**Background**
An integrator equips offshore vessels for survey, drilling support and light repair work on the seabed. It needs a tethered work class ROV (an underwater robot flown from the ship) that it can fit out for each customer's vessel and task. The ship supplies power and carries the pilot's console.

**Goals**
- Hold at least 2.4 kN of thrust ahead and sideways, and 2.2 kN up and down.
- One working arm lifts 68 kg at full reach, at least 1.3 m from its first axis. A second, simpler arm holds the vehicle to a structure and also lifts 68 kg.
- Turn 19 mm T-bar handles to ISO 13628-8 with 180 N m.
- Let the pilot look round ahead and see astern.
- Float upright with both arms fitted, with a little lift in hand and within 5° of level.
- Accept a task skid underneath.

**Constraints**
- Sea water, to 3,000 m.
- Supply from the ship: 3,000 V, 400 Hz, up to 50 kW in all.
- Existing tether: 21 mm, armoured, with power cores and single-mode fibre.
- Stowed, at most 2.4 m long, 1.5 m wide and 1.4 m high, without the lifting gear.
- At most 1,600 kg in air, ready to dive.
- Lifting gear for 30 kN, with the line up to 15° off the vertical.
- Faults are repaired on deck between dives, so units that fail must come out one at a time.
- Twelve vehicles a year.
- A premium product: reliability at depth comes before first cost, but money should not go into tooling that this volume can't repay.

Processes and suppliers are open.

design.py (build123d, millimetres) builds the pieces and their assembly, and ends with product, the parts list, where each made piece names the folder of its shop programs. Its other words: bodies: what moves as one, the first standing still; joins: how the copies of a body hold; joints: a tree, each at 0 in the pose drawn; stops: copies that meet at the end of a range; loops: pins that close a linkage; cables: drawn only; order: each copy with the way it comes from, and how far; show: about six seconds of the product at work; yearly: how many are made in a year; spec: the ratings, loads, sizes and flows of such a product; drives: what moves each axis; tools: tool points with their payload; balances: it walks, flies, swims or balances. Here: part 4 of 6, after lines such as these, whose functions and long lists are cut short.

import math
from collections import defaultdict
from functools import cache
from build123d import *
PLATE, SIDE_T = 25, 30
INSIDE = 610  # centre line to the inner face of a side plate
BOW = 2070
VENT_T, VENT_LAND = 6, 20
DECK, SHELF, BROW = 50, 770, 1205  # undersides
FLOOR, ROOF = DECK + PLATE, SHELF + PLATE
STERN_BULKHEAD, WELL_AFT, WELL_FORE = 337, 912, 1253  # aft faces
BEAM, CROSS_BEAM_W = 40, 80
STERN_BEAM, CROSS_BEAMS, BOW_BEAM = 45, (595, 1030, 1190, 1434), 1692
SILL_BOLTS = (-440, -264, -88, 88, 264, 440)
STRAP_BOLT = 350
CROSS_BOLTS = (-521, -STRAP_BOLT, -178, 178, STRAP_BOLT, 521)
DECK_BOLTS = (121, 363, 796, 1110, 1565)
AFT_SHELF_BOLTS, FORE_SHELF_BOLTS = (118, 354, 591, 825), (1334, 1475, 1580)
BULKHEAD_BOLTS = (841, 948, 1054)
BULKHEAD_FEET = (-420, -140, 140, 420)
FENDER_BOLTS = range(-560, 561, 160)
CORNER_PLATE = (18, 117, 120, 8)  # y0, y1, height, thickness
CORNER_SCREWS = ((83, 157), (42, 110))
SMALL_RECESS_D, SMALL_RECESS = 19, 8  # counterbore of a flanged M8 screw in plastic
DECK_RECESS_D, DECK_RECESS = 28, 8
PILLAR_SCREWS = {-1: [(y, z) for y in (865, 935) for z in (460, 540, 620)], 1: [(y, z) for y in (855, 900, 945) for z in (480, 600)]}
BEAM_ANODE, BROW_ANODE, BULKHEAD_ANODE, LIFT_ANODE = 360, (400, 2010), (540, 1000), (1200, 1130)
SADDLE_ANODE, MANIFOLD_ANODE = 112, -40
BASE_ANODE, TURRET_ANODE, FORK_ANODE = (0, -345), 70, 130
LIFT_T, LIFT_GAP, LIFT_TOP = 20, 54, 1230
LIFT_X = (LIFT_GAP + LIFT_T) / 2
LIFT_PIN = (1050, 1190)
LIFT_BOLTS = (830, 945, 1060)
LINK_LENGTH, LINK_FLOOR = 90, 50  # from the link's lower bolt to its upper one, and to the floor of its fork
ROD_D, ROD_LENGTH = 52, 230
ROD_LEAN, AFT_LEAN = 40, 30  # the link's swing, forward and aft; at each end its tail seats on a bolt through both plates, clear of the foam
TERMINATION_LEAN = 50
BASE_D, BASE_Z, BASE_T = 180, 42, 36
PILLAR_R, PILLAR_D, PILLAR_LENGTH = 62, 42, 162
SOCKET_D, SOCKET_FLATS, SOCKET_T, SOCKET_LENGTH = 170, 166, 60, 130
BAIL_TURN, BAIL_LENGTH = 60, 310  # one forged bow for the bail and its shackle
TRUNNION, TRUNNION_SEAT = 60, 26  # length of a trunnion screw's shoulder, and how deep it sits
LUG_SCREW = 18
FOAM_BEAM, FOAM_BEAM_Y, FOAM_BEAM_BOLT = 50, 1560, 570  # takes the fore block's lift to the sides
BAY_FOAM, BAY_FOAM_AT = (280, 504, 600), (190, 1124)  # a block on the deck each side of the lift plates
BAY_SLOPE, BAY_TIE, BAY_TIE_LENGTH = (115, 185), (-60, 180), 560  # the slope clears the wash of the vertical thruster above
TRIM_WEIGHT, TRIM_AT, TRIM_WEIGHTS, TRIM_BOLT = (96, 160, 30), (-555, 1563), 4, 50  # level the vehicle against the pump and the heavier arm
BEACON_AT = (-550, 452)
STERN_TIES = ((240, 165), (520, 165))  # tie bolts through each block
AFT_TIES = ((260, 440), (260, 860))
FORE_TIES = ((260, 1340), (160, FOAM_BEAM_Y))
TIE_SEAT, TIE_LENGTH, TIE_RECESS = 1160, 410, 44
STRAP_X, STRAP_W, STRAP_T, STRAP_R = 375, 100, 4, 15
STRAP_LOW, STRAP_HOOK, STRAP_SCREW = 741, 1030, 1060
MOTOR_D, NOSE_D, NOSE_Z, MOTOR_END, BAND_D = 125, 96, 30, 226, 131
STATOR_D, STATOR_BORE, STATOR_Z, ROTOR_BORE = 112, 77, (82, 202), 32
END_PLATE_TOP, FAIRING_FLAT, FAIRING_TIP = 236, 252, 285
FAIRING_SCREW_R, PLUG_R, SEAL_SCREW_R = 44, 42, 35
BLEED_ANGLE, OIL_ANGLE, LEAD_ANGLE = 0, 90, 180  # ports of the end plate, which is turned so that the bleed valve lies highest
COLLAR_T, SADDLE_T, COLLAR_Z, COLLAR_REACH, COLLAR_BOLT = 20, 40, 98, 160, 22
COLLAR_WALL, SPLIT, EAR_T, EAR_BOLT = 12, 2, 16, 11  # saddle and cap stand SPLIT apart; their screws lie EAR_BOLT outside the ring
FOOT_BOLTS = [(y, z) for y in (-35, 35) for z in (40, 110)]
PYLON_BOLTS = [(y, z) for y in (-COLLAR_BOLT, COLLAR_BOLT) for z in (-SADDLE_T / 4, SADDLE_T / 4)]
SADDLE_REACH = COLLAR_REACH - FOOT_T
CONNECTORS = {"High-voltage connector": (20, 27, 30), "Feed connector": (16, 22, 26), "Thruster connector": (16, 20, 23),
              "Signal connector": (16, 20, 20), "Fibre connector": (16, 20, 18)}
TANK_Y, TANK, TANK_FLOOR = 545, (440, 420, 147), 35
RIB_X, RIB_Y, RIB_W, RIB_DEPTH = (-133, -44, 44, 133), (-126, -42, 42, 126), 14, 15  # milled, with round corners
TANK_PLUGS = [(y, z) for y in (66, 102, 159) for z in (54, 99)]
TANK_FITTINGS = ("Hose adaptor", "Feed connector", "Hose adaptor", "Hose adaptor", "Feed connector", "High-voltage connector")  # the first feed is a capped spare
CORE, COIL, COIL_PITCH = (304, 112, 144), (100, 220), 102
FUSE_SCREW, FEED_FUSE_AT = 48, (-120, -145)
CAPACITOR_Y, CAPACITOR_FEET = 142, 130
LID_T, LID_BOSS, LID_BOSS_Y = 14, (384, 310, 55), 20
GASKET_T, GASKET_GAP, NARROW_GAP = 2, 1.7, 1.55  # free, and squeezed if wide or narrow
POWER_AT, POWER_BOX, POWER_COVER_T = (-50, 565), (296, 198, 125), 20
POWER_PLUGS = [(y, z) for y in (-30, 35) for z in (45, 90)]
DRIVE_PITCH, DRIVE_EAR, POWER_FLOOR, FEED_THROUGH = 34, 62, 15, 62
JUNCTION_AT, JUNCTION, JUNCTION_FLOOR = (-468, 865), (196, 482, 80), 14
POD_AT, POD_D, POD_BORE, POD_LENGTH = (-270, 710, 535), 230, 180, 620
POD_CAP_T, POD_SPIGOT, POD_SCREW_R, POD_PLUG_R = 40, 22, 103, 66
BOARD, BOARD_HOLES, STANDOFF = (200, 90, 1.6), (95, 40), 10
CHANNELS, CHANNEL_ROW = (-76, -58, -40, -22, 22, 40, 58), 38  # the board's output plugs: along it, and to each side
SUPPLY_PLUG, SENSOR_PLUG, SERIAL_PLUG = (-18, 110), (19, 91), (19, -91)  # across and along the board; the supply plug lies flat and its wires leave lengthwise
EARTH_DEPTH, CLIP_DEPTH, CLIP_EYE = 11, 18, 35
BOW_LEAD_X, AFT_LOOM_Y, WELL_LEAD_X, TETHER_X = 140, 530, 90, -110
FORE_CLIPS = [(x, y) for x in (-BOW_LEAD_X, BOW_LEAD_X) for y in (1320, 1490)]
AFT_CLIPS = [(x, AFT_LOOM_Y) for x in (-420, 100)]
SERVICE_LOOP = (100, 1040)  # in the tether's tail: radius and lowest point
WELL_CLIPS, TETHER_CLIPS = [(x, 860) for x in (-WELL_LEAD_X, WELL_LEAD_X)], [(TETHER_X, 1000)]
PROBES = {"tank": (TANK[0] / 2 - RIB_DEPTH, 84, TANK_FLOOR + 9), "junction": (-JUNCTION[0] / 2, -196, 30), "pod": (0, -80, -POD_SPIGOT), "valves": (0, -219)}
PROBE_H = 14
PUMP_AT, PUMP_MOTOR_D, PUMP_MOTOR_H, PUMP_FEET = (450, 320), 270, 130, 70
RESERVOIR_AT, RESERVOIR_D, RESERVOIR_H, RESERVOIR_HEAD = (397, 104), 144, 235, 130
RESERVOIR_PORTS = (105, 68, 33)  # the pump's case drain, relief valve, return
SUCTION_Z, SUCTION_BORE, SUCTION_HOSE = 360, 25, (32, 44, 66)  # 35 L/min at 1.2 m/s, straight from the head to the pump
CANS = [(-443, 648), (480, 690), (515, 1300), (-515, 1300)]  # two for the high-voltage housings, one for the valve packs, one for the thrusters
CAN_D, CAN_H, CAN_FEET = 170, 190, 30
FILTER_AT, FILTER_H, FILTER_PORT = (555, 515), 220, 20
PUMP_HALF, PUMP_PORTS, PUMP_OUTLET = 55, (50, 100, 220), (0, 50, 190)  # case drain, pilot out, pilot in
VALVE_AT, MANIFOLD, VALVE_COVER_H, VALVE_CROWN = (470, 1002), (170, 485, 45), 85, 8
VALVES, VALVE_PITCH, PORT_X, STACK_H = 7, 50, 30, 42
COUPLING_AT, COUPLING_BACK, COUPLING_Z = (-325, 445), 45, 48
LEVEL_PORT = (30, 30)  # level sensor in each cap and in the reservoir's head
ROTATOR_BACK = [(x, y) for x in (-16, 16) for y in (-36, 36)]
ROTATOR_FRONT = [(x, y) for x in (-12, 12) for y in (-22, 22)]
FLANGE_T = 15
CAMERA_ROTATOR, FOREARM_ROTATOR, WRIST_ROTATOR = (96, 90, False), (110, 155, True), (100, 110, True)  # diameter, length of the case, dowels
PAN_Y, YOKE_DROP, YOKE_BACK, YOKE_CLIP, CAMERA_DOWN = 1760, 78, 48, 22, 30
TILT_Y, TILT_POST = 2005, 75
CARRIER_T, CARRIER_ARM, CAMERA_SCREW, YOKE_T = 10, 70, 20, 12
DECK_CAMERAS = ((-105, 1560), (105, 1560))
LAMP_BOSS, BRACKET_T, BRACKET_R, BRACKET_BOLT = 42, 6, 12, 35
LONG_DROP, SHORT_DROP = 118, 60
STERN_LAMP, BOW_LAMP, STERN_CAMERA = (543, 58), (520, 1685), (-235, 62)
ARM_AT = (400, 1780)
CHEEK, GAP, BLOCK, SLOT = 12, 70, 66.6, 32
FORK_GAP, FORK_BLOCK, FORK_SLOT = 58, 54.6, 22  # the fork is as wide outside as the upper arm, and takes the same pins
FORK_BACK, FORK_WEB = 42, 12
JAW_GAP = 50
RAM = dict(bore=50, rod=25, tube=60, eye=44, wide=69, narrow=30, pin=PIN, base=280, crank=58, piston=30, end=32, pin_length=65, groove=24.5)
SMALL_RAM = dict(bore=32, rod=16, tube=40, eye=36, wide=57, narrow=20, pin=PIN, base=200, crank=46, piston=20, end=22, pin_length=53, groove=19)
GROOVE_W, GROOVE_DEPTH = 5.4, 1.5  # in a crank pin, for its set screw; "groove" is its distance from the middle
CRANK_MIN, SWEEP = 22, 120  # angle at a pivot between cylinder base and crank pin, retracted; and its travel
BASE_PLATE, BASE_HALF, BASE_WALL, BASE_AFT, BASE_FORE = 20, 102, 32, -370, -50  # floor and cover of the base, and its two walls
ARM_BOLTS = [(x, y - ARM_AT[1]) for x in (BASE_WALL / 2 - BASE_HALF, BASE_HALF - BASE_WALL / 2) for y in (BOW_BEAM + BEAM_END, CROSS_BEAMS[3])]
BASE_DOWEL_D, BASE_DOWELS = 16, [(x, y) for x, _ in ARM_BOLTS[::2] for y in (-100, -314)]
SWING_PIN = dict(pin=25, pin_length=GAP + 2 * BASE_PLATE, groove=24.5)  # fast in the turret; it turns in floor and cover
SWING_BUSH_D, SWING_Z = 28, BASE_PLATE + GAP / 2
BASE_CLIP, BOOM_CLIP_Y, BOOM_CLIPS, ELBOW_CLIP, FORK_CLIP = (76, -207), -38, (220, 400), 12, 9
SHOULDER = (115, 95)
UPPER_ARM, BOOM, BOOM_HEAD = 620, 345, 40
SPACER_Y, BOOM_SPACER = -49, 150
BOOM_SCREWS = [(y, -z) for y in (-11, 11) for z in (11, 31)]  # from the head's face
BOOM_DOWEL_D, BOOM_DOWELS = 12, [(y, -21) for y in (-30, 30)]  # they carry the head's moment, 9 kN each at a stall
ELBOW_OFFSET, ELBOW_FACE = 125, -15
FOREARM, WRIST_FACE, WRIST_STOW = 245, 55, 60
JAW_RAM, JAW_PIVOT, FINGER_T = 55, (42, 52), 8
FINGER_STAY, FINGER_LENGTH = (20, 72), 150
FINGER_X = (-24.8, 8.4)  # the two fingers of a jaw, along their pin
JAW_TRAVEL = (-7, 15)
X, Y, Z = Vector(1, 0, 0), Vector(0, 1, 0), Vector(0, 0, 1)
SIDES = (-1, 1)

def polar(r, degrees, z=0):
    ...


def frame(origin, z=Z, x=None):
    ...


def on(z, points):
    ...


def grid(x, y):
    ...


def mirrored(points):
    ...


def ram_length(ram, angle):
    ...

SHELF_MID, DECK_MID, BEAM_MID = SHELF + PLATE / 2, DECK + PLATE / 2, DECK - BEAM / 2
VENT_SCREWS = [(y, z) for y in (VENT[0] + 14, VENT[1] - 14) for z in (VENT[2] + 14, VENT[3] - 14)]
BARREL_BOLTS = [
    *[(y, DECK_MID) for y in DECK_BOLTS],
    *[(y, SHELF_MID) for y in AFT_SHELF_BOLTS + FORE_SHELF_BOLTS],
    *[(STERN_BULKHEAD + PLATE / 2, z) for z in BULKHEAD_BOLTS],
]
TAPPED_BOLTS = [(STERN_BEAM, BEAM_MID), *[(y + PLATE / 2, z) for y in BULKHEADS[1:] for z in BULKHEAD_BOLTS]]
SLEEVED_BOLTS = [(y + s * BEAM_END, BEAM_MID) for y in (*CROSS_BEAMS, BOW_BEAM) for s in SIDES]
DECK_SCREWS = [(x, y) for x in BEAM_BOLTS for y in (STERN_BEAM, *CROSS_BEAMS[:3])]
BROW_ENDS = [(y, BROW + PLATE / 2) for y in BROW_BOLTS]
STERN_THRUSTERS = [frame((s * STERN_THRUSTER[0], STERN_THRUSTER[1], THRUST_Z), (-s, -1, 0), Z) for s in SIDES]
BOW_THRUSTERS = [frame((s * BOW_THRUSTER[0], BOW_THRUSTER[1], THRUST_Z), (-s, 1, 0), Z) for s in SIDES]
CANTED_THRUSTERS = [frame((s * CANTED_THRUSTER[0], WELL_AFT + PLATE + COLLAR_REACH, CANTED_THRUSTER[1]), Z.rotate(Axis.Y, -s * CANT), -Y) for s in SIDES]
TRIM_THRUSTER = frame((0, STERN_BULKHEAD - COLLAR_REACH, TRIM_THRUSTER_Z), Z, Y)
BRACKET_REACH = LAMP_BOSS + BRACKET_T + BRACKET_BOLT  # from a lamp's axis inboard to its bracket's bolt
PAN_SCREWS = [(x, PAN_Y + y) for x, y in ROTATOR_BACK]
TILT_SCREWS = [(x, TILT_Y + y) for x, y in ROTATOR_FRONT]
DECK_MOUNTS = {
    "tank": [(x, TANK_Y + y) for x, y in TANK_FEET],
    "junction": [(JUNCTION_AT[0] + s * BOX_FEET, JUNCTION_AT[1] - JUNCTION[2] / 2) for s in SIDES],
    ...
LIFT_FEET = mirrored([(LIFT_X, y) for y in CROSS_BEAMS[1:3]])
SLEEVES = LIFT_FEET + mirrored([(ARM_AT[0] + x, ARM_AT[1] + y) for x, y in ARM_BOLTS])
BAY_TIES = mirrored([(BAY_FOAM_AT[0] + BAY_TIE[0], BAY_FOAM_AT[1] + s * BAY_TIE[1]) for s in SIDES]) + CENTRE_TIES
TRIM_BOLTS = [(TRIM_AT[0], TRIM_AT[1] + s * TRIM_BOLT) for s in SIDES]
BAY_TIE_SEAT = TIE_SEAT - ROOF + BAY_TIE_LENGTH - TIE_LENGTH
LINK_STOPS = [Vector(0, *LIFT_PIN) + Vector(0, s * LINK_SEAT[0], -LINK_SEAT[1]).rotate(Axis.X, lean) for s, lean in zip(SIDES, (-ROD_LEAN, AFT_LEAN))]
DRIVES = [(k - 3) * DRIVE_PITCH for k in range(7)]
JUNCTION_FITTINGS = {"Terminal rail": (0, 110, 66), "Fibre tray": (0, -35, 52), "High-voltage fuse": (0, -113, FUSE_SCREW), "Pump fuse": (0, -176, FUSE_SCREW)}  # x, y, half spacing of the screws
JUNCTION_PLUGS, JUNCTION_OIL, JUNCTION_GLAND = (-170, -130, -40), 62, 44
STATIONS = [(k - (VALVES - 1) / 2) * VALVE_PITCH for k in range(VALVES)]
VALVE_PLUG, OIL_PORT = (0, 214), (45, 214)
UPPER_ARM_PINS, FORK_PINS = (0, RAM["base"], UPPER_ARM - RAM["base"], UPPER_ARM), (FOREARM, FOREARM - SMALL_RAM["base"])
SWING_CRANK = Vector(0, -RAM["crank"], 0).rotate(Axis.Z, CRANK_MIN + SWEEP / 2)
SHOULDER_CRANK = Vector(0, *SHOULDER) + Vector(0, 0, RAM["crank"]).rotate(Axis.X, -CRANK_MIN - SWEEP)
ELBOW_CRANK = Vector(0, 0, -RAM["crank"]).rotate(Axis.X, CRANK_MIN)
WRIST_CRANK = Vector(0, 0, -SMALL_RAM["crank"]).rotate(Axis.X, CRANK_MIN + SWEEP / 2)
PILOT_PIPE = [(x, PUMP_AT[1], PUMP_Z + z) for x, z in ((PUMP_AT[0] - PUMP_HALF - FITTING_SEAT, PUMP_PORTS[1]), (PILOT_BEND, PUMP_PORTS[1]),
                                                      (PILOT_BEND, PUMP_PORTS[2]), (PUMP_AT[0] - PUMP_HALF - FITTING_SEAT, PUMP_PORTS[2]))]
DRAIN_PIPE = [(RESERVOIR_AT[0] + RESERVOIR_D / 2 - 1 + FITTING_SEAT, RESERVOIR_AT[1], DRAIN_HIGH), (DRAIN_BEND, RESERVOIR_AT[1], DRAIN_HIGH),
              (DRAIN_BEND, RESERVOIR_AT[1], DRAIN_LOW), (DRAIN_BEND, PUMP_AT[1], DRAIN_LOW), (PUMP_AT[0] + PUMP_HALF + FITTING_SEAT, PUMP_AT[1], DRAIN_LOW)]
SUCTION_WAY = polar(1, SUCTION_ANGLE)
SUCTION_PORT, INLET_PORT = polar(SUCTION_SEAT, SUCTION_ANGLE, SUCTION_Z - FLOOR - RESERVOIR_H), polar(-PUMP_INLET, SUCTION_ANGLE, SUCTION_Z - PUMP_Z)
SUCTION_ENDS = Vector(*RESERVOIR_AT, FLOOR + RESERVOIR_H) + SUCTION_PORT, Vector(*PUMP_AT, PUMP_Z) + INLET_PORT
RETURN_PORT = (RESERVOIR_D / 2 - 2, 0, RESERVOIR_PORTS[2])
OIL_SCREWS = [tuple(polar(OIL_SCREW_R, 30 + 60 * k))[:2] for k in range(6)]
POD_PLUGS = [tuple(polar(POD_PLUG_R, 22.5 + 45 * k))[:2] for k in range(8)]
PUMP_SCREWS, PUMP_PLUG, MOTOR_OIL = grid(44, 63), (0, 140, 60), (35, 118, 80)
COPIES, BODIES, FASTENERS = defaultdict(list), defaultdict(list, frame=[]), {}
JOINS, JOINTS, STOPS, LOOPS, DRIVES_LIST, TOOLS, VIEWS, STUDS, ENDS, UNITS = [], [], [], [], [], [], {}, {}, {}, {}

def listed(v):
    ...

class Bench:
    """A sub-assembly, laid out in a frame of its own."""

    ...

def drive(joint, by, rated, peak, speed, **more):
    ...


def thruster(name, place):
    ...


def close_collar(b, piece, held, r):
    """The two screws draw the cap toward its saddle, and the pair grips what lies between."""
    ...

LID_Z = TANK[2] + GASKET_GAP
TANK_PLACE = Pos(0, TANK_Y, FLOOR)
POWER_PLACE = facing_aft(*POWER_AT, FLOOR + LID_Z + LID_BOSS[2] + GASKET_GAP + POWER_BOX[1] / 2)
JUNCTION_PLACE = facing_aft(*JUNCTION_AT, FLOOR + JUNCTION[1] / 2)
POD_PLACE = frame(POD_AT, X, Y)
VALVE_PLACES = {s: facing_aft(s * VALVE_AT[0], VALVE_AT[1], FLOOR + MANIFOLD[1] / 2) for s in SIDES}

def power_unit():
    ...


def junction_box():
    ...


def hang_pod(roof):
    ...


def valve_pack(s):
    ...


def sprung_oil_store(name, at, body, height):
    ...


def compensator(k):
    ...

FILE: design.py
def hydraulic_unit(vehicle):
    store = sprung_oil_store("reservoir", RESERVOIR_AT, "Reservoir body", RESERVOIR_H)
    head = store.within(Pos(0, 0, RESERVOIR_H))
    head.put("Reservoir head")
    head.screws(6, 30, on(14, OIL_SCREWS), -Z)
    head.fittings("Main adaptor", [RETURN_PORT], X)
    case_drain, relief = [(RESERVOIR_D / 2 - 1, 0, z) for z in RESERVOIR_PORTS[:2]]
    drain = head.fittings("Pipe fitting", [case_drain], X)
    head.fittings("Relief valve", [relief], X)
    tails = head.fittings("Hose tail", [SUCTION_PORT], SUCTION_WAY)
    head.fittings("Fill nipple", [(0, 0, RESERVOIR_HEAD)], Z)
    head.fittings("Level sensor", on(RESERVOIR_HEAD, [LEVEL_PORT]), Z)
    b = Bench("hydraulic unit", Pos(*PUMP_AT, FLOOR))
    b.put("Pump motor")
    b.fittings("High-voltage connector", [PUMP_PLUG], Y)
    b.fittings("Hose adaptor", [MOTOR_OIL], X)
    b.earth("pump", Y)
    pump = b.within(Pos(0, 0, PUMP_MOTOR_H))
    pump.put("Pump")
    pump.screws(8, 30, on(14, PUMP_SCREWS), -Z)
    drain += pump.fittings("Pipe fitting", [(PUMP_HALF, 0, PUMP_PORTS[0])], X)
    pilot = pump.fittings("Pipe fitting", [(-PUMP_HALF, 0, z) for z in PUMP_PORTS[1:]], -X)
    pump.fittings("Main adaptor", [PUMP_OUTLET], Y)
    tails += pump.fittings("Hose tail", [INLET_PORT], -SUCTION_WAY)
    strainer = Bench("filter", Pos(*FILTER_AT, FLOOR))
    strainer.put("Pressure filter")
    strainer.fittings("Main adaptor", [(0, s * FILTER_PORT, FILTER_H) for s in SIDES], Z)
    for unit, feet in ((b, "pump"), (strainer, "filter")):
        vehicle.fit(unit, Z, 500)
        vehicle.bolts(40, on(DECK, DECK_MOUNTS[feet]), Z)
    line = vehicle.within(frame(sum(SUCTION_ENDS, Vector()) / 2, SUCTION_WAY, Z))
    hose = line.put("Suction hose", Pos(0, 0, -SUCTION_HOSE[2] / 2), -Z, 40)
    JOINS.extend([hose, tail, "press"] for tail in tails)
    for s in (1, -1):
        JOINS.append([line.put("Hose clamp", Pos(0, 0, s * (SUCTION_HOSE[2] / 2 - 11)), -Z, SUCTION_HOSE[2]), hose, "clamp"])
    vehicle.fit(store, -SUCTION_WAY, 40)
    vehicle.then(Z * 500)
    vehicle.bolts(40, on(DECK, DECK_MOUNTS["reservoir"]), Z)
    for piece, points, way, ends in (("Pilot pipe", PILOT_PIPE, -X, pilot), ("Drain pipe", DRAIN_PIPE, X, drain)):
        tube = vehicle.put(piece, Pos(points[0]), way, 30)
        JOINS.extend([tube, end, "crimp"] for end in ends)  # cutting rings under union nuts


def lamp(b, place, way):
    b.put("Lamp", place, way, 30)
    b.put("Lamp window", place, together=True)


def hang(b, bracket, at, inboard, beam, piece="Lamp"):
    """A lamp or camera on its bracket under a shelf."""
    drop = LONG_DROP if bracket == "Long bracket" else SHORT_DROP
    view = b.within(frame((*at, SHELF - drop), Z, inboard))
    view.put(bracket, way=-Z, travel=30)
    view.bolts(40, [(BRACKET_REACH, 0, drop + PLATE)], -Z)
    view.nuts(10, [(BRACKET_REACH, 0, drop - BRACKET_T)], -Z)
    place = frame((*at, SHELF - drop), beam, inboard)
    lamp(b, place, -inboard) if piece == "Lamp" else b.put(piece, place, -inboard, 30)
    view.screws(8, 16, [(LAMP_BOSS + BRACKET_T, 0, 0)], -X)


def rotator(b, kind, place, name, child, span, rating, way=Z):
    """Fits a rotator with its back on place; gives the frame of its output flange."""
    view = b.within(place)
    case = view.put(kind + " case", way=way, travel=30)
    output = view.put(kind + " output", body=child, together=True)
    view.joint(name, b.body, child, (0, 0, 0), Z, span)
    UNITS[name] = b.body, view.base
    drive(name, (case, output), *rating, brake=True)  # a self-locking worm or check valves hold it
    return place * Pos(0, 0, ROTATORS[kind][1] + FLANGE_T)


ROTATORS = {"Camera rotator": CAMERA_ROTATOR, "Forearm rotator": FOREARM_ROTATOR, "Wrist rotator": WRIST_ROTATOR}
CAMERA_DRIVE = (40, 60, 30)
TILT_FRAME = frame((-YOKE_BACK, 0, -YOKE_DROP), X, Z)


def tilt_head(b, name, sensor, span):
    """Yoke, rotator and carrier under b's origin, looking along -y of b."""
    b.put("Yoke", way=-Z)
    b.screws(8, 25, on(-YOKE_T, ROTATOR_FRONT), Z)
    b.clips([(-YOKE_BACK - YOKE_T, 0, -YOKE_CLIP)], -X, Y)
    flange = rotator(b, "Camera rotator", TILT_FRAME, name, name + " head", span, CAMERA_DRIVE)
    b.within(TILT_FRAME).screws(8, 25, on(-YOKE_T, ROTATOR_BACK), Z)
    level = b.within(flange, name + " head")
    head = level.aside(name, Rot(0, 0, CAMERA_DOWN))
    head.put("Carrier")
    over = CARRIER_T + LAMP_BOSS
    lamp(head, frame((CARRIER_ARM, 0, over), Y, -Z), Z)
    head.put(sensor, frame((-CARRIER_ARM, 0, over), Y, -Z))
    head.screws(8, 25, on(0, [(CARRIER_ARM, 0), *[(-CARRIER_ARM, s * CAMERA_SCREW) for s in SIDES]]), Z)
    level.fit(head, Z, 30)
    turned_head = level.within(Rot(0, 0, CAMERA_DOWN))
    turned_head.screws(8, 20, on(CARRIER_T, ROTATOR_FRONT), -Z)
    COPIES["Camera rotator output"][-1] *= Rot(0, 0, CAMERA_DOWN)


def ram(b, name, base, crank, axis, base_body, crank_body, lock, small=False):
    """Lays a cylinder from base to crank, and pins its rod in the block that carries the crank; the pin's set screw goes in along lock."""
    base, crank = Vector(base), Vector(crank)
    along, kind = (crank - base).normalized(), "Small cylinder" if small else "Cylinder"
    size, length = SMALL_RAM if small else RAM, (crank - base).length
    barrel = b.put(kind + " barrel", frame(base, along, axis), -along, 120, body=name + " barrel")
    UNITS[name + " barrel"] = name + " barrel", COPIES[kind + " barrel"][-1]
    rod = b.put(kind + " rod", frame(crank, along, axis), body=name + " rod", together=True)
    b.put("Wrist crank pin" if small else "Crank pin", frame(crank, axis), axis, size["pin_length"] + 6, body=crank_body)
    head = crank + axis * size["groove"] - lock * (size["pin"] / 2 - GROOVE_DEPTH + 10)
    b.within(Location(), crank_body).screws(5, 10, [head], lock, "Set screw", "Set screw M5x10, thread lock", 10)
    b.joint(name + " trunnion", base_body, name + " barrel", base, axis)
    travel = [round(ram_length(size, CRANK_MIN + k * SWEEP) - length + (0.1 if k else -0.1), 2) for k in (0, 1)]
    b.joint(name + " stroke", name + " barrel", name + " rod", base, along, travel, "slide")
    LOOPS.append({"between": [name + " rod", crank_body], "at": listed(b.point(crank)), "axis": listed(b.way(axis))})
    return barrel, rod


def hand(b, arm, back_screws):
    """Wrist rotator and jaws on b's origin; back_screws: length and depth of the screws that hold the rotator."""
    body = arm + " hand"
    flange = rotator(b, "Wrist rotator", Location(), arm + " wrist roll", body, None, (205, 250, 240))
    b.screws(8, back_screws[0], on(-back_screws[1], ROTATOR_BACK), Z)
    b = VIEWS[body] = b.within(flange, body)
    barrel = b.put("Jaw cylinder barrel")
    rod = b.put("Jaw cylinder rod", body=arm + " jaw rod", together=True)
    b = b.within(Pos(0, 0, JAW_RAM))
    head = b.put("Jaw head", travel=90)
    b.screws(8, 80, on(11, ROTATOR_FRONT), -Z)
    y, z = JAW_PIVOT
    for k in (0, 1):
        jaw, view = f"{arm} jaw {k + 1}", b.within(Rot(0, 0, 180 * k))
        group = view.aside(f"jaw {k + 1}", frame((0, y, z), X, Y), jaw)
        group.put("Finger", Pos(0, 0, FINGER_X[0]))
        group.put("Finger stay", Pos(*FINGER_STAY, FINGER_X[0] + FINGER_T))
        group.put("Finger", Pos(0, 0, FINGER_X[1]))
        group.screws(6, 50, on(FINGER_X[0], [FINGER_STAY]), Z)
        group.nuts(6, on(FINGER_X[1] + FINGER_T, [FINGER_STAY]), Z)
        view.fit(group, Y, 130)
        view.pin((0, y, z), X, -Z, small=True)
        view.joint(jaw, body, jaw, (0, y, z), X)
        LOOPS.append({"between": [jaw, arm + " jaw rod"], "type": "slot", "at": listed(view.point((0, 0, z))), "axis": listed(view.way(X)), "along": listed(view.way(Y))})
    JOINS.append([b.put("Jaw cross pin", frame((1 - JAW_GAP / 2, 0, z), X), X, 70, body=arm + " jaw rod"), rod, "press"])  # cheek and plug shut it in
    b.fittings("Blanking plug", [(JAW_GAP / 2 + CHEEK, 0, z)], X)
    b.joint(arm + " grip", body, arm + " jaw rod", (0, 0, z), Z, JAW_TRAVEL, "slide")
    drive(arm + " grip", (barrel, rod), 12000, 12600, 20, brake=True)
    TOOLS.append({"on": head, "at": listed(b.point((0, 0, z + 60))), "payload_kg": 68})


# At 210 bar. Rated: the least over the range, pulling, or for a shoulder lifting; peak: with the crank square to the rod.
# Each "brake" of an arm is the pair of pilot-operated check valves at its valve
RAM_DRIVE, LIFT_DRIVE, WRIST_DRIVE = (830, 2300, 30), (1100, 2300, 30), (275, 580, 45)


def forearm_group(b):
    """The elbow block and all that it carries, about the elbow's pivot."""
    g = b.aside("elbow", Pos(0, 0, UPPER_ARM), "arm elbow block")
    block = g.put("Elbow block")
    g.bushes(block, (0, 0, 0), X)
    g.anodes([(0, ELBOW_OFFSET, 32)], Z, X)
    g.clips([(-BLOCK / 2, ELBOW_OFFSET, ELBOW_CLIP)], -X, Z, "Loom clip")
    drive("arm elbow", ram(g, "arm elbow", (0, 0, -RAM["base"]), ELBOW_CRANK, X, b.body, g.body, Z), *RAM_DRIVE, brake=True)
    g.joint("arm elbow", b.body, g.body, (0, 0, 0), X, (0, SWEEP))
    back = frame((0, ELBOW_OFFSET, ELBOW_FACE), -Z, X)
    flange = rotator(g, "Forearm rotator", back, "arm forearm roll", "arm forearm", (-225, 45), (340, 400, 60))
    g.within(back).screws(8, 60, on(ELBOW_FACE - 32, ROTATOR_BACK), Z)
    COPIES["Forearm rotator output"][-1] *= Rot(0, 0, 90)
    fore = g.within(flange * Rot(0, 0, 90), "arm forearm")
    fore.put("Forearm fork")
    fore.screws(8, 30, on(18, ROTATOR_FRONT), -Z)
    fore.anodes([(-GAP / 2 - CHEEK, 0, FORK_ANODE)], -X, Z)
    fore.clips([(0, -FORK_BACK, FORK_CLIP)], -Y, Z, "Loom clip")
    stow = Pos(0, 0, FOREARM) * Rot(-WRIST_STOW, 0, 0)
    wrist = fore.aside("wrist", stow, "arm wrist block")
    block = wrist.put("Wrist block")
    wrist.bushes(block, (0, 0, 0), X, FORK_BLOCK)
    hand(wrist.within(Pos(0, 0, WRIST_FACE) * Rot(0, 0, 90)), "arm", (30, FLANGE_T))
    base = Vector(0, 0, -SMALL_RAM["base"]).rotate(Axis.X, WRIST_STOW)
    drive("arm wrist pitch", ram(wrist, "arm wrist", base, WRIST_CRANK, X, fore.body, wrist.body, -Y, small=True), *WRIST_DRIVE, brake=True)
    fore.fit(wrist, Y, 90)
    for z in FORK_PINS:
        fore.pin((0, 0, z), X, Y)
    fore.joint("arm wrist pitch", fore.body, wrist.body, (0, 0, FOREARM), X, (0, SWEEP))
    return g


def grabber_boom(b, name):
    """Two plates, with a spacer and the dowelled head between them."""
    half = GAP / 2
    b.put("Boom plate", Pos(-half - CHEEK / 2, 0, 0), -X)
    b.put("Arm spacer", frame((-half, SPACER_Y, BOOM_SPACER), X), X)
    wrist = b.aside("wrist", Pos(0, 0, BOOM))
    head = wrist.put("Boom head")
    for s in SIDES:
        pins = wrist.several("Boom dowel", [frame((s * (half - CHEEK), y, z), s * X) for y, z in BOOM_DOWELS], s * X, 30)
        JOINS.extend([pin, head, "press"] for pin in pins)  # m6 in H7
    hand(wrist, name, (55, BOOM_HEAD))
    b.fit(wrist, X, 100)
    b.put("Boom plate", Pos(half + CHEEK / 2, 0, 0), X)
    b.screws(12, 110, [(half + CHEEK, SPACER_Y, BOOM_SPACER)], -X)
    b.nuts(12, [(-half - CHEEK, SPACER_Y, BOOM_SPACER)], -X)
    for s in SIDES:
        b.screws(8, 25, [(s * (half + CHEEK), y, BOOM + z) for y, z in BOOM_SCREWS], -s * X)


def manipulator(name, s):
    """The seven-function arm, or the grabber, which has a short boom in place of upper arm and forearm."""
    b = Bench(name, Pos(s * ARM_AT[0], ARM_AT[1], FLOOR))
    turret, link, mid = b.within(Location(), name + " turret"), name + " boom", SWING_Z
    block = turret.put("Turret")
    turret.anodes([(0, TURRET_ANODE, mid - BLOCK / 2)], -Z, X)
    turret.bushes(block, (0, *SHOULDER), X)
    drive(name + " swing", ram(turret, name + " swing", (0, -RAM["base"], mid), SWING_CRANK + Z * mid, Z, "frame", turret.body, -X), *RAM_DRIVE, brake=True)
    drive(name + " shoulder", ram(turret, name + " shoulder", (0, SHOULDER[0], SHOULDER[1] + RAM["base"]), SHOULDER_CRANK, X, link, turret.body, -Y), *LIFT_DRIVE, brake=True)
    b.joint(name + " swing", "frame", turret.body, (0, 0, mid), Z, (-SWEEP / 2, SWEEP / 2))
    b.joint(name + " shoulder", turret.body, link, (0, *SHOULDER), X, (-SWEEP, 0))
    boom, long = b.within(Pos(0, *SHOULDER), link), name == "arm"
    half = GAP / 2
    if long:
        boom.put("Upper arm", travel=360)
        boom.fit(forearm_group(boom), Y, 120)
    else:
        grabber_boom(boom, name)
    for z in UPPER_ARM_PINS[:4 if long else 2]:
        boom.pin((0, 0, z), -X, Y)
    boom.clips([(-s * (half + CHEEK), BOOM_CLIP_Y, z) for z in BOOM_CLIPS[:1 + long]], -s * X, Z, "Loom clip")
    boom.anodes([(s * (half + CHEEK), BOOM_CLIP_Y, BOOM_CLIPS[0])], s * X, Z)
    floor, cover = b.aside("base"), b.aside("cover", Pos(0, 0, BASE_PLATE + GAP))
    base = floor.put("Arm base")
    JOINS.append([floor.put("Bush 25", Pos(0, 0, BASE_PLATE), travel=30), base, "press"])
    JOINS.extend([dowel, base, "press"] for dowel in floor.several("Base dowel", [Pos(x, y, GAP) for x, y in BASE_DOWELS], travel=30))  # m6 in H7
    b.fit(floor, -Z, 130)
    plate = cover.put("Arm base plate")
    JOINS.append([cover.put("Bush 25", Rot(180, 0, 0), -Z, 30), plate, "press"])
    cover.anodes(on(BASE_PLATE, [BASE_ANODE]), Z, X)
    cover.clips([(-s * BASE_CLIP[0], BASE_CLIP[1], BASE_PLATE)], Z, Y, "Loom clip")
    b.fit(cover, Z, 80)
    b.pin((0, -RAM["base"], mid), -Z, Y)
    turret.put("Swing pin", Pos(0, 0, mid), travel=SWING_PIN["pin_length"] + 6)
    head = Vector(GROOVE_DEPTH - 10 - SWING_PIN["pin"] / 2, 0, mid + SWING_PIN["groove"])
    turret.screws(5, 10, [head], X, "Set screw", "Set screw M5x10, thread lock", 14)
    return b


def lifting_rod(vehicle):
    link = vehicle.aside("lift link", Pos(0, *LIFT_PIN) * Rot(-ROD_LEAN, 0, 0), "lift link")
    piece = link.put("Lift link")
    link.put("Lifting rod", Pos(0, 0, LINK_LENGTH), body="lifting rod")
    link.lift_bolt((0, 0, LINK_LENGTH), Y, Z)
    vehicle.fit(link, Z, 160)
    vehicle.lift_bolt((0, *LIFT_PIN), X, Z)
    forward, aft = vehicle.lift_bolt(LINK_STOPS[0], X, Z), "Lift bolt-1"
    link.joint("lift link", "frame", "lift link", (0, 0, 0), X, (0, ROD_LEAN + AFT_LEAN), slack=True)
    STOPS.extend({"joint": "lift link", "at": at, "between": [piece, bolt]} for at, bolt in ((0, forward), (ROD_LEAN + AFT_LEAN, aft)))
    link.joint("lifting rod", "lift link", "lifting rod", (0, 0, LINK_LENGTH), Y, slack=True)
    return vehicle.within(link.base * Pos(0, 0, LINK_LENGTH), "lifting rod")


def termination(rod):
    b = rod.aside("termination", Pos(0, 0, ROD_LENGTH) * Rot(0, -TERMINATION_LEAN, 0), "termination")
    b.put("Termination base", Pos(0, 0, BASE_Z))
    b.several("Termination lug", [Pos(0, s * LIFT_X, 0) for s in SIDES], -Z)
    b.screws(10, 55, on(BASE_Z + BASE_T, grid(LUG_SCREW, LIFT_X)), -Z)
    pillars, head = mirrored([(PILLAR_R, 0)]), BASE_Z + BASE_T + PILLAR_LENGTH
    b.several("Termination pillar", [Pos(x, y, BASE_Z + BASE_T) for x, y in pillars])
    b.screws(12, 60, on(BASE_Z, pillars), Z)
    b.put("Tether socket", Pos(0, 0, head))
    b.screws(12, 80, on(head + SOCKET_T, pillars), -Z)
    bail = b.within(Pos(0, 0, head + SOCKET_T / 2) * Rot(0, 0, BAIL_TURN - 90))
    bail.put("Bail", way=X, travel=120, body="bail")
    for s in SIDES:
        bail.put("Trunnion screw", frame((0, s * (SOCKET_FLATS / 2 - TRUNNION_SEAT), 0), s * Y), s * Y, TRUNNION + 30)
    rod.fit(b, Z, 120)
    rod.within(rod.base.inverse() * b.base, "termination").lift_bolt((0, 0, 0), Y, X)
    rod.joint("termination", "lifting rod", "termination", (0, 0, ROD_LENGTH), Y, slack=True)
    bail.joint("bail", "termination", "bail", (0, 0, 0), Y, slack=True)
    VIEWS.update(termination=b, bail=bail)


def shelf_nuts(b, plate, ys, z):
    for s in SIDES:
        b.barrel_nuts(plate, [(s * INSIDE, y, z) for y in ys], -s * X, Z)


def set_saddle(roof, name, place):
    view = roof.within(place * Pos(0, 0, COLLAR_Z))
    mount = view.aside(name + " saddle")
    mount.put("Saddle")
    mount.anodes([(SADDLE_ANODE, 0, SADDLE_T / 2)], Z, Y)
    mount.put("Thruster foot", Pos(SADDLE_REACH, 0, 0), X)
    mount.screws(10, 30, [(COLLAR_REACH, y, z) for y, z in PYLON_BOLTS], -X)
    view.fit(mount, -X, 40)
    view.bolts(30, [(COLLAR_REACH + PLATE, y, z) for y, z in FOOT_BOLTS], -X)


def mount_thruster(roof, name, place, saddle_set=False):
    if not saddle_set:
        set_saddle(roof, name, place)
    view = roof.within(place * Pos(0, 0, COLLAR_Z))
    unit, housing = thruster(name, place)
    view.fit(unit, -X, 200)
    close_collar(view, "Saddle cap", housing, MOTOR_D / 2 + COLLAR_WALL)


def raise_bulkhead(roof, piece, y, thrusters=()):
    wall, plastic = roof.aside(f"bulkhead {y}"), y == STERN_BULKHEAD
    plate = wall.put(piece, Pos(0, y, ROOF))
    if plastic:
        for s in SIDES:
            wall.barrel_nuts(plate, [(s * INSIDE, y + PLATE / 2, z) for z in BULKHEAD_BOLTS], -s * X, Y)
        wall.barrel_nuts(plate, [(x, y + PLATE / 2, ROOF) for x in BULKHEAD_FEET], Z, Y)
    for name, place in thrusters:
        mount_thruster(wall, name, place)
    roof.fit(wall, Z, 300)
    roof.bolts(60 if plastic else 40, [(x, y + PLATE / 2, SHELF) for x in BULKHEAD_FEET], Z)


def aft_roof():
    b = Bench("aft roof")
    shelf = b.put("Aft shelf", Pos(0, 0, SHELF))
    shelf_nuts(b, shelf, AFT_SHELF_BOLTS, SHELF_MID)
    b.barrel_nuts(shelf, [(x, PLATE, SHELF_MID) for x in CROSS_BOLTS], Y, Z)
    raise_bulkhead(b, "Stern bulkhead", STERN_BULKHEAD, [("stern vertical", TRIM_THRUSTER)])
    raise_bulkhead(b, "Well bulkhead", WELL_AFT, zip(("port vertical", "starboard vertical"), CANTED_THRUSTERS))
    b.clips(on(SHELF, AFT_CLIPS), -Z, X)
    b.clips([(x, WELL_AFT + PLATE, z) for x, z in WELL_CLIPS], Y, Z)
    b.anodes([(BULKHEAD_ANODE[0], WELL_AFT + PLATE, BULKHEAD_ANODE[1])], Y, Z)
    for name, place in zip(("port stern", "starboard stern"), STERN_THRUSTERS):
        mount_thruster(b, name, place)
    hang_pod(b)
    for s in SIDES:
        hang(b, "Long bracket", (s * STERN_LAMP[0], STERN_LAMP[1]), -s * X, (-Y).rotate(Axis.X, CAMERA_DOWN))
    hang(b, "Short bracket", STERN_CAMERA, -X, -Y, "Stern camera")
    b.put("Beacon", Pos(*BEACON_AT, ROOF))
    b.bolts(40, on(SHELF, [BEACON_AT]), Z)
    return b


def fore_roof():
    b, names = Bench("fore roof"), ("port bow", "starboard bow")
    shelf_nuts(b, b.put("Fore shelf", Pos(0, 0, SHELF)), FORE_SHELF_BOLTS, SHELF_MID)
    raise_bulkhead(b, "Fore bulkhead", WELL_FORE)
    b.clips(on(SHELF, FORE_CLIPS), -Z, Y)
    b.clips([(x, WELL_FORE, z) for x, z in TETHER_CLIPS], -Y, Z)
    b.anodes([(BULKHEAD_ANODE[0], WELL_FORE, BULKHEAD_ANODE[1])], -Y, Z)
    for name, place in zip(names, BOW_THRUSTERS):
        set_saddle(b, name, place)
    b.put("Foam beam", Pos(0, FOAM_BEAM_Y, ROOF))
    b.bolts(40, on(SHELF, mirrored([(FOAM_BEAM_BOLT, FOAM_BEAM_Y)])), Z)
    for s, name, place in zip(SIDES, names, BOW_THRUSTERS):
        mount_thruster(b, name, place, saddle_set=True)
        hang(b, "Short bracket", (s * BOW_LAMP[0], BOW_LAMP[1]), -s * X, Y)
    flange = rotator(b, "Camera rotator", frame((0, PAN_Y, SHELF), -Z, X), "camera pan", "camera yoke", (-170, 170), CAMERA_DRIVE)
    b.screws(8, 30, on(ROOF - SMALL_RECESS, PAN_SCREWS), -Z, "Flange screw")
    tilt_head(b.within(Pos(flange.position) * Rot(0, 0, 180), "camera yoke"), "camera tilt", "Pilot camera", (-90, 60))
    return b


def brow():
    b = Bench("brow")
    b.put("Brow plate", Pos(0, 0, BROW))
    b.anodes(on(BROW, [BROW_ANODE]), -Z, X)
    b.put("Tilt post", Pos(0, TILT_Y, BROW - TILT_POST), -Z)
    b.screws(8, 40, on(BROW + PLATE, TILT_SCREWS), -Z)
    tilt_head(b.within(Pos(0, TILT_Y, BROW - TILT_POST) * Rot(0, 0, 180)), "brow tilt", "Sonar", (-60, 60))
    return b

def lower_deck(b):
    shelf_nuts(b, b.put("Deck", Pos(0, 0, DECK)), DECK_BOLTS, DECK_MID)
    b.put("End beam", Pos(0, STERN_BEAM, BEAM_MID) * Rot(0, 0, 180), -Z)
    b.put("Bow beam", Pos(0, BOW_BEAM, BEAM_MID), -Z)
    b.several("Cross beam", [Pos(0, y, BEAM_MID) for y in CROSS_BEAMS], -Z)
    b.screws(12, 40, on(FLOOR - DECK_RECESS, DECK_SCREWS), -Z, "Flange screw", "Deck screw, thread lock")
    b.anodes([(-BEAM_ANODE, STERN_BEAM + BEAM / 2, BEAM_MID)], Y, X)
    b.then(-Z * 60)
    b.anodes([(BEAM_ANODE, y - CROSS_BEAM_W / 2, BEAM_MID) for y in (*CROSS_BEAMS, BOW_BEAM)], -Y, X)
    b.then(-Z * 60)
    for face, s in ((STERN_BEAM - BEAM / 2 - PLATE, -1), (BOW_BEAM + CROSS_BEAM_W / 2 + PLATE, 1)):
        b.put("Sill", Pos(0, face, BEAM_MID - 4) * Rot(0, 0, 90 + 90 * s), s * Y)
        b.bolts(40, [(x, face, BEAM_MID - 4) for x in SILL_BOLTS], -s * Y)
    b.several("Deck sleeve", [Pos(x, y, DECK) for x, y in SLEEVES], travel=30)
    b.put("Centre foam")
    b.several("Lift plate", [Pos(s * LIFT_X, 0, 0) for s in SIDES])
    b.screws(12, 80, on(DECK - BEAM + 10, LIFT_FEET), Z)
    b.lift_bolt(LINK_STOPS[1], X, Z)
    for s in SIDES:
        b.anodes([(s * (LIFT_X + LIFT_T / 2), *LIFT_ANODE)], s * X, Y)
        b.put("Bay foam", Pos(s * BAY_FOAM_AT[0], BAY_FOAM_AT[1], FLOOR) * Rot(0, 0, 90 - 90 * s), s * X, 500)
    b.several("Long tie bolt", [Pos(x, y, FLOOR + BAY_TIE_SEAT) for x, y in BAY_TIES], travel=BAY_TIE_LENGTH + 100)
    for k in range(TRIM_WEIGHTS):
        b.put("Trim weight", Pos(*TRIM_AT, FLOOR + k * TRIM_WEIGHT[2]))
    b.screws(12, 160, on(FLOOR + TRIM_WEIGHTS * TRIM_WEIGHT[2], TRIM_BOLTS), -Z)
    b.nuts(12, on(DECK, BAY_TIES + TRIM_BOLTS), -Z)
    coupling = b.within(Pos(*COUPLING_AT, FLOOR))
    coupling.put("Coupling bracket")
    coupling.screws(10, 45, [(0, 0, BRACKET_T)], -Z)
    coupling.nuts(10, [(0, 0, -PLATE)], -Z)
    coupling.fittings("Fill coupling", [(0, COUPLING_BACK, COUPLING_Z)], -Y)
    coupling.fittings("Bulkhead nut", [(0, COUPLING_BACK + BRACKET_T, COUPLING_Z)], Y)
    for units, feet in (([power_unit()], "tank"), ([junction_box()], "junction"), ([valve_pack(s) for s in SIDES], "valves"), ([compensator(k) for k in range(len(CANS))], "cans")):
        for unit in units:
            b.fit(unit, Z, 520)
        b.bolts(35 if feet == "valves" else 40, on(DECK, DECK_MOUNTS[feet]), Z)
    hydraulic_unit(b)
    views = [b.within(frame((*at, FLOOR + SADDLE_REACH), Y, -Z)) for at in DECK_CAMERAS]
    for view in views:
        view.put("Saddle", way=-X)
        view.anodes([(SADDLE_ANODE, 0, SADDLE_T / 2)], Z, Y)
    b.bolts(40, on(DECK, DECK_MOUNTS["cameras"]), Z)
    for piece, view in zip(("Zoom camera", "Low-light camera"), views):
        camera = view.put(piece, way=-X, travel=200)
        view.put(piece + " port", together=True)
        close_collar(view, "Saddle cap", camera, MOTOR_D / 2 + COLLAR_WALL)
    for name, s in (("grabber", -1), ("arm", 1)):
        b.fit(manipulator(name, s), Z, 400)
        b.screws(12, 160, [(s * ARM_AT[0] + x, ARM_AT[1] + y, FLOOR + GAP + 2 * BASE_PLATE) for x, y in ARM_BOLTS], -Z)


def vehicle():
    b = Bench("vehicle")
    lower_deck(b)
    for roof, face, way in ((aft_roof(), WELL_AFT, Y), (fore_roof(), WELL_FORE + PLATE, -Y)):
        b.fit(roof, Z, 900)
        b.bolts(40, [(s * LIFT_X, face, z) for s in SIDES for z in LIFT_BOLTS], way)
        b.then(-way * 20, Z * 500)
    for s, name in zip(SIDES, ("Port", "Starboard")):
        outer = s * (INSIDE + SIDE_T)
        b.put(name + " plate", Pos(s * INSIDE, 0, 0), s * X, 100)
        b.bolts(60, [(outer, y, z) for y, z in BARREL_BOLTS], -s * X)
        b.several("Beam sleeve", [frame((s * INSIDE, y, z), s * X) for y, z in SLEEVED_BOLTS], s * X, 40)
        b.bolts(40, [(outer, y, z) for y, z in TAPPED_BOLTS + SLEEVED_BOLTS], -s * X)
        b.put("Corner plate", Pos(s * INSIDE - CORNER_PLATE[3] * (s > 0), 0, 0), -Y, 140)
        b.screws(8, 40, [(outer - s * SMALL_RECESS, y, z) for y, z in CORNER_SCREWS], -s * X, "Flange screw")
        b.screws(8, 30, [(outer, y, z) for y, z in PILLAR_SCREWS[s]], -s * X, "Flange screw")
    b.put("Cross plate", way=-Y)
    b.bolts(60, [(x, 0, SHELF_MID) for x in CROSS_BOLTS if abs(x) != STRAP_BOLT], Y)
    b.several("Foam bearer", [Pos(x, y, ROOF) for x, y in mirrored(STERN_TIES)])
    for s, name in zip(SIDES, ("Port", "Starboard")):
        b.put(name + " stern foam", travel=460)
        b.put(name + " strap", Pos(s * STRAP_X, 0, 0), travel=520)
        b.screws(10, 70, [(s * STRAP_BOLT, -STRAP_T, SHELF_MID)], Y, "Flange screw")
        b.screws(4, 20, [(s * STRAP_X + t * STRAP_W / 4, STERN_BULKHEAD + PLATE - 9, STRAP_SCREW) for t in SIDES], -Y)
        b.then(Y * 20, Z * 250)
    b.put("Aft foam", travel=470)
    b.put("Fore foam", travel=470)
    ties = mirrored(STERN_TIES + AFT_TIES + FORE_TIES)
    b.several("Tie bolt", [Pos(x, y, TIE_SEAT) for x, y in ties], travel=TIE_LENGTH + 100)
    for s in SIDES:  # a hand brings each nut in under its shelf, from the stern, the side or the bow
        ways = [(-Z * 120, -Y * 220), (-Y * 55, -s * X * 140, -Z * 25, -Y * 170), (s * X * 440,), (Y * 1300,), (s * X * 440,), (Y * 600,)]
        for (x, y), moves in zip(STERN_TIES + AFT_TIES + FORE_TIES, ways):
            b.nuts(12, [(s * x, y, SHELF)], -Z)
            b.then(*moves)
    b.fit(brow(), Y, 300)
    for s in SIDES:
        b.bolts(40, [(s * (INSIDE + SIDE_T), y, z) for y, z in BROW_ENDS], -s * X)
    b.put("Fender", Pos(0, BOW, BROW + PLATE / 2), Y)
    b.bolts(40, [(x, BOW + PLATE, BROW + PLATE / 2) for x in FENDER_BOLTS], -Y)
    b.put("Vent panel", Pos(INSIDE + SIDE_T - VENT_T, 0, 0), X)
    b.screws(6, 20, [(INSIDE + SIDE_T, y, z) for y, z in VENT_SCREWS], -X, "Flange screw")
    termination(lifting_rod(b))
    return b.steps


ORDER = vehicle()


# ---------------------------------------------------------------- cables and hoses

CABLES = []
PLUG, ADAPTOR, MAIN_ADAPTOR, STUD, SENSOR = 46, 32, 40, 16, 28  # how far each stands out
LEAD, HOSE, FIBRE, EARTH = "black rubber", "#1c1c1e plastic", "orange plastic", "#7fa818 plastic"
UNDER_SHELF, OVER_BAY = SHELF - CLIP_EYE, FLOOR + BAY_FOAM[2] + 25
CAN_TOP = FLOOR + CAN_H + 22
# Lines that start together share a moulded Y-splice or a tee, which is left out


def cable(d, finish, *corners, bend=None):
    """Runs from corner to corner and rounds each; a body's name among them holds for the corners after it."""
    body, stops = "frame", []
    for c in corners:
        if isinstance(c, str):
            body = c
        else:
            stops.append((body, Vector(c)))
    legs = [b[1] - a[1] for a, b in zip(stops, stops[1:])]
    needs = [0, *[(bend or 7 * d) * math.tan(math.radians(a.get_angle(b)) / 2) for a, b in zip(legs, legs[1:])], 0]
    shares = [min(1, 0.96 * leg.length / (a + b + 1e-9)) for leg, a, b in zip(legs, needs, needs[1:])]
    through = [(*stops[0], legs[0])]
    for k, (body, p) in enumerate(stops[1:-1], 1):
        back = needs[k] * min(shares[k - 1], shares[k])
        through += [(body, p - legs[k - 1].normalized() * back, legs[k - 1]), (body, p + legs[k].normalized() * back, legs[k])]
    through.append((*stops[-1], legs[-1]))
    CABLES.append({"d": d, "finish": finish, "through": [[body, listed(p), listed(way.normalized())] for body, p, way in through]})


def tip(place, point, way=Z, length=PLUG, run=60):
    """The end of a plug that stands at a point of a housing, and a corner straight ahead of it."""
    return [(place * Pos(Vector(point) + way * reach)).position for reach in (length, length + run)]


def inside(place, d, finish, *corners):
    cable(d, finish, *[(place * Pos(c)).position for c in corners])


def power_plug(s, k, run=60):
    return tip(POWER_PLACE, (s * POWER_BOX[0] / 2, *POWER_PLUGS[k]), s * X, run=run)


def tank_plug(k, run=45):
    length = PLUG if TANK_FITTINGS[k] in CONNECTORS else ADAPTOR
    return tip(TANK_PLACE, (RIB_DEPTH - TANK[0] / 2, *TANK_PLUGS[k]), -X, length, run + PLUG - length)


def junction_plug(k, run=60):
    return tip(JUNCTION_PLACE, (JUNCTION[0] / 2, JUNCTION_PLUGS[k], 36), X, run=run)


def pod_plug(k, run=60):
    return tip(POD_PLACE, (*POD_PLUGS[k], POD_LENGTH + POD_CAP_T), run=run)


def valve_port(s, point, length=ADAPTOR, run=50):
    return tip(VALVE_PLACES[s], (*point, 0), -Z, length, run)


def can_port(k, point=(0, 0), length=ADAPTOR, run=50):
    return tip(Pos(*CANS[k], CAN_TOP), (*point, 0), length=length, run=run)


def thruster_port(name, angle, run=50):
    return tip(ENDS[name].base, polar(PLUG_R, angle, END_PLATE_TOP), length=PLUG if angle == LEAD_ANGLE else ADAPTOR, run=run)


def tail(piece, k, length, run=40):
    return tip(COPIES[piece][k], (0, 0, 0), -Z, length, run)


def tether():
    b, head = VIEWS["termination"], BASE_Z + BASE_T + PILLAR_LENGTH
    sleeve = b.point((0, 0, head + SOCKET_LENGTH - 5))
    # A turn of the tail hangs in the well, and pays out as the lifting gear rights itself and swings
    (r, low), y = SERVICE_LOOP, WELL_FORE - CLIP_EYE
    turn = [(TETHER_X - 2 * r * i, y - 7 * (3 - k), low + 2 * r * j) for k, (i, j) in enumerate(((0, 0), (1, 0), (1, 1), (0, 1)))]
    cable(21, "#e6b80c plastic", "termination", sleeve, b.point((0, 0, head - 85)), "frame", (-165, 1385, 1340), (TETHER_X, y - 28, 1320), *turn, (TETHER_X, y, OVER_BAY + 10), (-300, 950, OVER_BAY + 10),
          *tip(JUNCTION_PLACE, (0, JUNCTION[1] / 2, JUNCTION_GLAND), Y, -30, 165)[::-1], bend=75)
    # Outside the termination the tether has a protective sleeve; a sling hangs on the bail
    cable(28, "#e6b80c plastic", "termination", sleeve, sleeve + b.way(Z) * 85, "frame", (-520, 1400, 1440), (-690, 1230, 1240), (-800, 1220, 830), (-810, 1310, 400),
          (-800, 1340, 14), (-900, 1750, 14), bend=600)
    crown = VIEWS["bail"].point((BAIL_LENGTH - 15, 0, 0))
    cable(24, "#23281f plastic", "bail", crown + Vector(30, -14, -22), (-12, 1372, 1872), (-185, 1315, 1835), (-290, 1245, 1690), (-345, 1215, 1500), (-322, 1195, 1365),
          (-265, 1170, 1450), (-290, 1200, 1620), (-200, 1345, 1795), (-45, 1368, 1755), crown + Vector(30, -14, -22), bend=90)


def thruster_lines():
    """To each thruster a lead from its drive, and beside it an oil hose from the thrusters' own compensator."""
    well = WELL_AFT + PLATE + CLIP_EYE
    oil = (*can_port(3, run=150), (-300, 1275, OVER_BAY))
    aft = (*oil, (-WELL_LEAD_X, 1275, OVER_BAY - 10), (-WELL_LEAD_X, 380, OVER_BAY - 10))
    for s, name in zip(SIDES, ("port", "starboard")):
        out = POWER_AT[0] + s * (POWER_BOX[0] / 2 + PLUG + 60)
        cable(12, LEAD, *thruster_port(name + " stern", LEAD_ANGLE), (s * 200, 110, 540), (out, 330, 500), *power_plug(s, 3)[::-1])
        cable(8, HOSE, *aft, (s * 150, 130, 610), *thruster_port(name + " stern", OIL_ANGLE, 35)[::-1])
        cable(12, LEAD, *thruster_port(name + " vertical", LEAD_ANGLE, 40), *[(s * (WELL_LEAD_X - 4), well, z) for z in (1130, 720)], (out, 890, 720), (out, 570, 720), *power_plug(s, 2)[::-1])
        cable(8, HOSE, *oil, (s * (WELL_LEAD_X + 6), 1275, OVER_BAY - 10), *[(s * (WELL_LEAD_X + 6), well, z) for z in (OVER_BAY - 10, 1215)], *thruster_port(name + " vertical", OIL_ANGLE, 90)[::-1])
        cable(12, LEAD, *thruster_port(name + " bow", LEAD_ANGLE, 40), (s * 230, 1690, 720), *[(s * (BOW_LEAD_X - 4), y, UNDER_SHELF) for y in (1560, 960)],
              (out + s * 25, 600, UNDER_SHELF), *power_plug(s, 0, 85)[::-1])
        cable(8, HOSE, *oil, *[(s * (BOW_LEAD_X + 6), y, UNDER_SHELF) for y in (1275, 1550)], (s * 245, 1690, 735), *thruster_port(name + " bow", OIL_ANGLE, 40)[::-1])
    cable(12, LEAD, *thruster_port("stern vertical", LEAD_ANGLE, 45), (-114, 288, 1177), (-114, 288, 620), (-290, 380, 440), *power_plug(-1, 1)[::-1])
    cable(8, HOSE, *aft, (-105, 298, OVER_BAY), (-105, 298, 1185), *thruster_port("stern vertical", OIL_ANGLE, 67)[::-1])
    for end in ENDS.values():
        inside(end.base, 6, "red plastic", *[polar(PLUG_R + 2, LEAD_ANGLE, z) for z in (END_PLATE_TOP - 12, STATOR_Z[1] + 8)])


def supply_leads():
    cable(14, "#b3400f plastic", *junction_plug(1, 55), (-269, 800, 300), (-321, TANK_Y + TANK_PLUGS[5][0], 300), *tank_plug(5, 70)[::-1], bend=45)
    turns = [Vector(190, 275, 284 - k) + polar(112 - k, 90 + 36 * k) for k in range(23)]
    cable(14, "#5a3218 plastic", *junction_plug(0, 620), (300, 560, 300), (300, 400, 292), *turns, (120, 180, 215), (290, 200, 150), (290, 580, 135),
          *tip(Pos(*PUMP_AT, FLOOR), PUMP_PLUG, Y, run=75)[::-1], bend=100)
    cable(10, LEAD, *tank_plug(4), (-296, 790, 110), (340, 790, 110), (380, 790, 380), (500, 700, 400), *pod_plug(5, 74)[::-1])
    cable(8, FIBRE, *junction_plug(2, 680), (520, 800, 400), *pod_plug(6, 94)[::-1])
    cable(8, LEAD, *pod_plug(4), (480, 540, 480), (240, 469, 440), *power_plug(1, 1, 96)[::-1])
    cable(10, LEAD, *pod_plug(0), (500, 860, 600), (500, 1110, 600), *valve_port(1, VALVE_PLUG, PLUG, 60)[::-1])
    cable(10, LEAD, *pod_plug(7, 90), (480, 855, 625), (-380, 855, 625), (-440, 1110, 600), *valve_port(-1, VALVE_PLUG, PLUG, 60)[::-1])
    inside(JUNCTION_PLACE, 6, "red plastic", (0, JUNCTION[1] / 2 - 30, JUNCTION_GLAND), (-16, 196, 46), (-32, 180, 34))
    for piece, x, z in (("High-voltage fuse", -32, 34), ("Pump fuse", -40, 42)):
        y = JUNCTION_FITTINGS[piece][1]
        inside(JUNCTION_PLACE, 6, "red plastic", (x, 40, z - 4), (-68, 10, z), (-68, y, z), (-38, y, 34))
    inside(JUNCTION_PLACE, 3, FIBRE, (0, JUNCTION[1] / 2 - 30, 50), (0, 60, 66), (0, -20, 66), (0, -35, 40))
    for y, start, d, finish in zip(JUNCTION_PLUGS, (38, 38, 44), (6, 6, 3), ("red plastic", "red plastic", FIBRE)):
        inside(JUNCTION_PLACE, d, finish, (start, y, 36), (JUNCTION[0] / 2 - 12, y, 36))
    (feed, primary), fuse = [Vector(RIB_DEPTH + 12 - TANK[0] / 2, y, z) for y, z in TANK_PLUGS[-2:]], Vector(*FEED_FUSE_AT, TANK_FLOOR + 20)
    inside(TANK_PLACE, 6, "red plastic", primary, primary + X * 45, (-130, COIL[1] / 2 - 2, 115))
    inside(TANK_PLACE, 4, "red plastic", (-50, -COIL[1] / 2 + 14, 75), (-50, FEED_FUSE_AT[1], 75), fuse + X * 62, fuse + X * 38)
    inside(TANK_PLACE, 4, "red plastic", fuse - X * 38, fuse - X * 58, (-178, -120, 62), (-178, 130, 62), feed + X * 20, feed)
    inside(TANK_PLACE, 6, "red plastic", (0, COIL[1] / 2, 100), (0, CAPACITOR_Y - 29, 100))
    inside(TANK_PLACE, 14, "red plastic", (POWER_AT[0], POWER_AT[1] - TANK_Y - FEED_THROUGH, TANK_FLOOR + CORE[2]), (POWER_AT[0], POWER_AT[1] - TANK_Y - FEED_THROUGH, LID_Z + LID_BOSS[2] + GASKET_GAP + 47))


def earth_leads():
    """From the tether's earth core to every housing with more than 24 V in it; a thruster has an earth core in its lead."""
    stud = lambda where, run=30: [STUDS[where][0] + STUDS[where][1] * reach for reach in (STUD, STUD + run)]
    cable(4, EARTH, (JUNCTION_PLACE * Pos(32, 40, 30)).position, (JUNCTION_PLACE * Pos(32, 15, 30)).position, stud("junction floor")[0])
    cable(6, EARTH, *stud("junction wall"), (-150, 760, 346), *stud("lid", 50)[::-1])
    cable(6, EARTH, *stud("lid"), (-175, 630, 325), *stud("power box")[::-1])
    cable(6, EARTH, *stud("junction wall"), (-88, 829, 250), *stud("tank", 60)[::-1])
    cable(6, EARTH, *stud("tank", 50), (250, 806, 170), (330, 600, 190), (474, 560, 165), *stud("pump")[::-1])
    cable(6, EARTH, *stud("lid", 70), (400, 640, 365), (470, 660, 420), *stud("pod", 64)[::-1])


def drive_wiring():
    """Each drive takes 440 V from the feed-through, has a lead to its thruster's connector, and sits on the CAN bus."""
    wall, flank = POWER_BOX[0] / 2 - 12, 52
    for x, (s, k) in zip(DRIVES, ((-1, 0), (-1, 1), (-1, 2), (-1, 3), (1, 3), (1, 2), (1, 0))):
        y, z = POWER_PLUGS[k]
        lane = math.copysign(flank + 14, y)
        inside(POWER_PLACE, 3, "red plastic", (x, math.copysign(flank, y), z), (x, lane, z), (s * (wall - 13), lane, z), (s * (wall - 13), y, z), (s * wall, y, z))
        if x:
            inside(POWER_PLACE, 3, "red plastic", (0, -flank - 16, FEED_THROUGH), (x, -flank - 16, FEED_THROUGH), (x, -flank, FEED_THROUGH))
        y, z = POWER_PLUGS[1]
        inside(POWER_PLACE, 2, "blue plastic", (wall, y, z), (wall - 10, y, z), (wall - 10, y, 118), (x, y, 118), (x, y, POWER_FLOOR + 92))


def valve_wiring():
    t = MANIFOLD[2]
    face = t + STACK_H + STANDOFF + BOARD[2]
    plugs, lane = face + 10, face + 22
    for s in SIDES:
        inside(VALVE_PLACES[s], 4, LEAD, (*VALVE_PLUG, 12), (*VALVE_PLUG, face + 5), (SUPPLY_PLUG[0], 160, face + 5), (*SUPPLY_PLUG, face + 5))
        inside(VALVE_PLACES[s], 4, LEAD, (*VALVE_PLUG, 12), (*VALVE_PLUG, lane), (*SENSOR_PLUG, lane), (*SENSOR_PLUG, plugs))
        inside(VALVE_PLACES[s], 2, LEAD, *[(*PROBES["valves"], z) for z in (t + PROBE_H, lane)], (*SENSOR_PLUG, lane), (*SENSOR_PLUG, plugs))
        for row in SIDES:
            for channel, y in zip(CHANNELS, STATIONS):
                inside(VALVE_PLACES[s], 2, LEAD, (row * CHANNEL_ROW, channel, plugs), (row * CHANNEL_ROW, channel, lane), (row * 56, y, lane), (row * 56, y, t + 40))
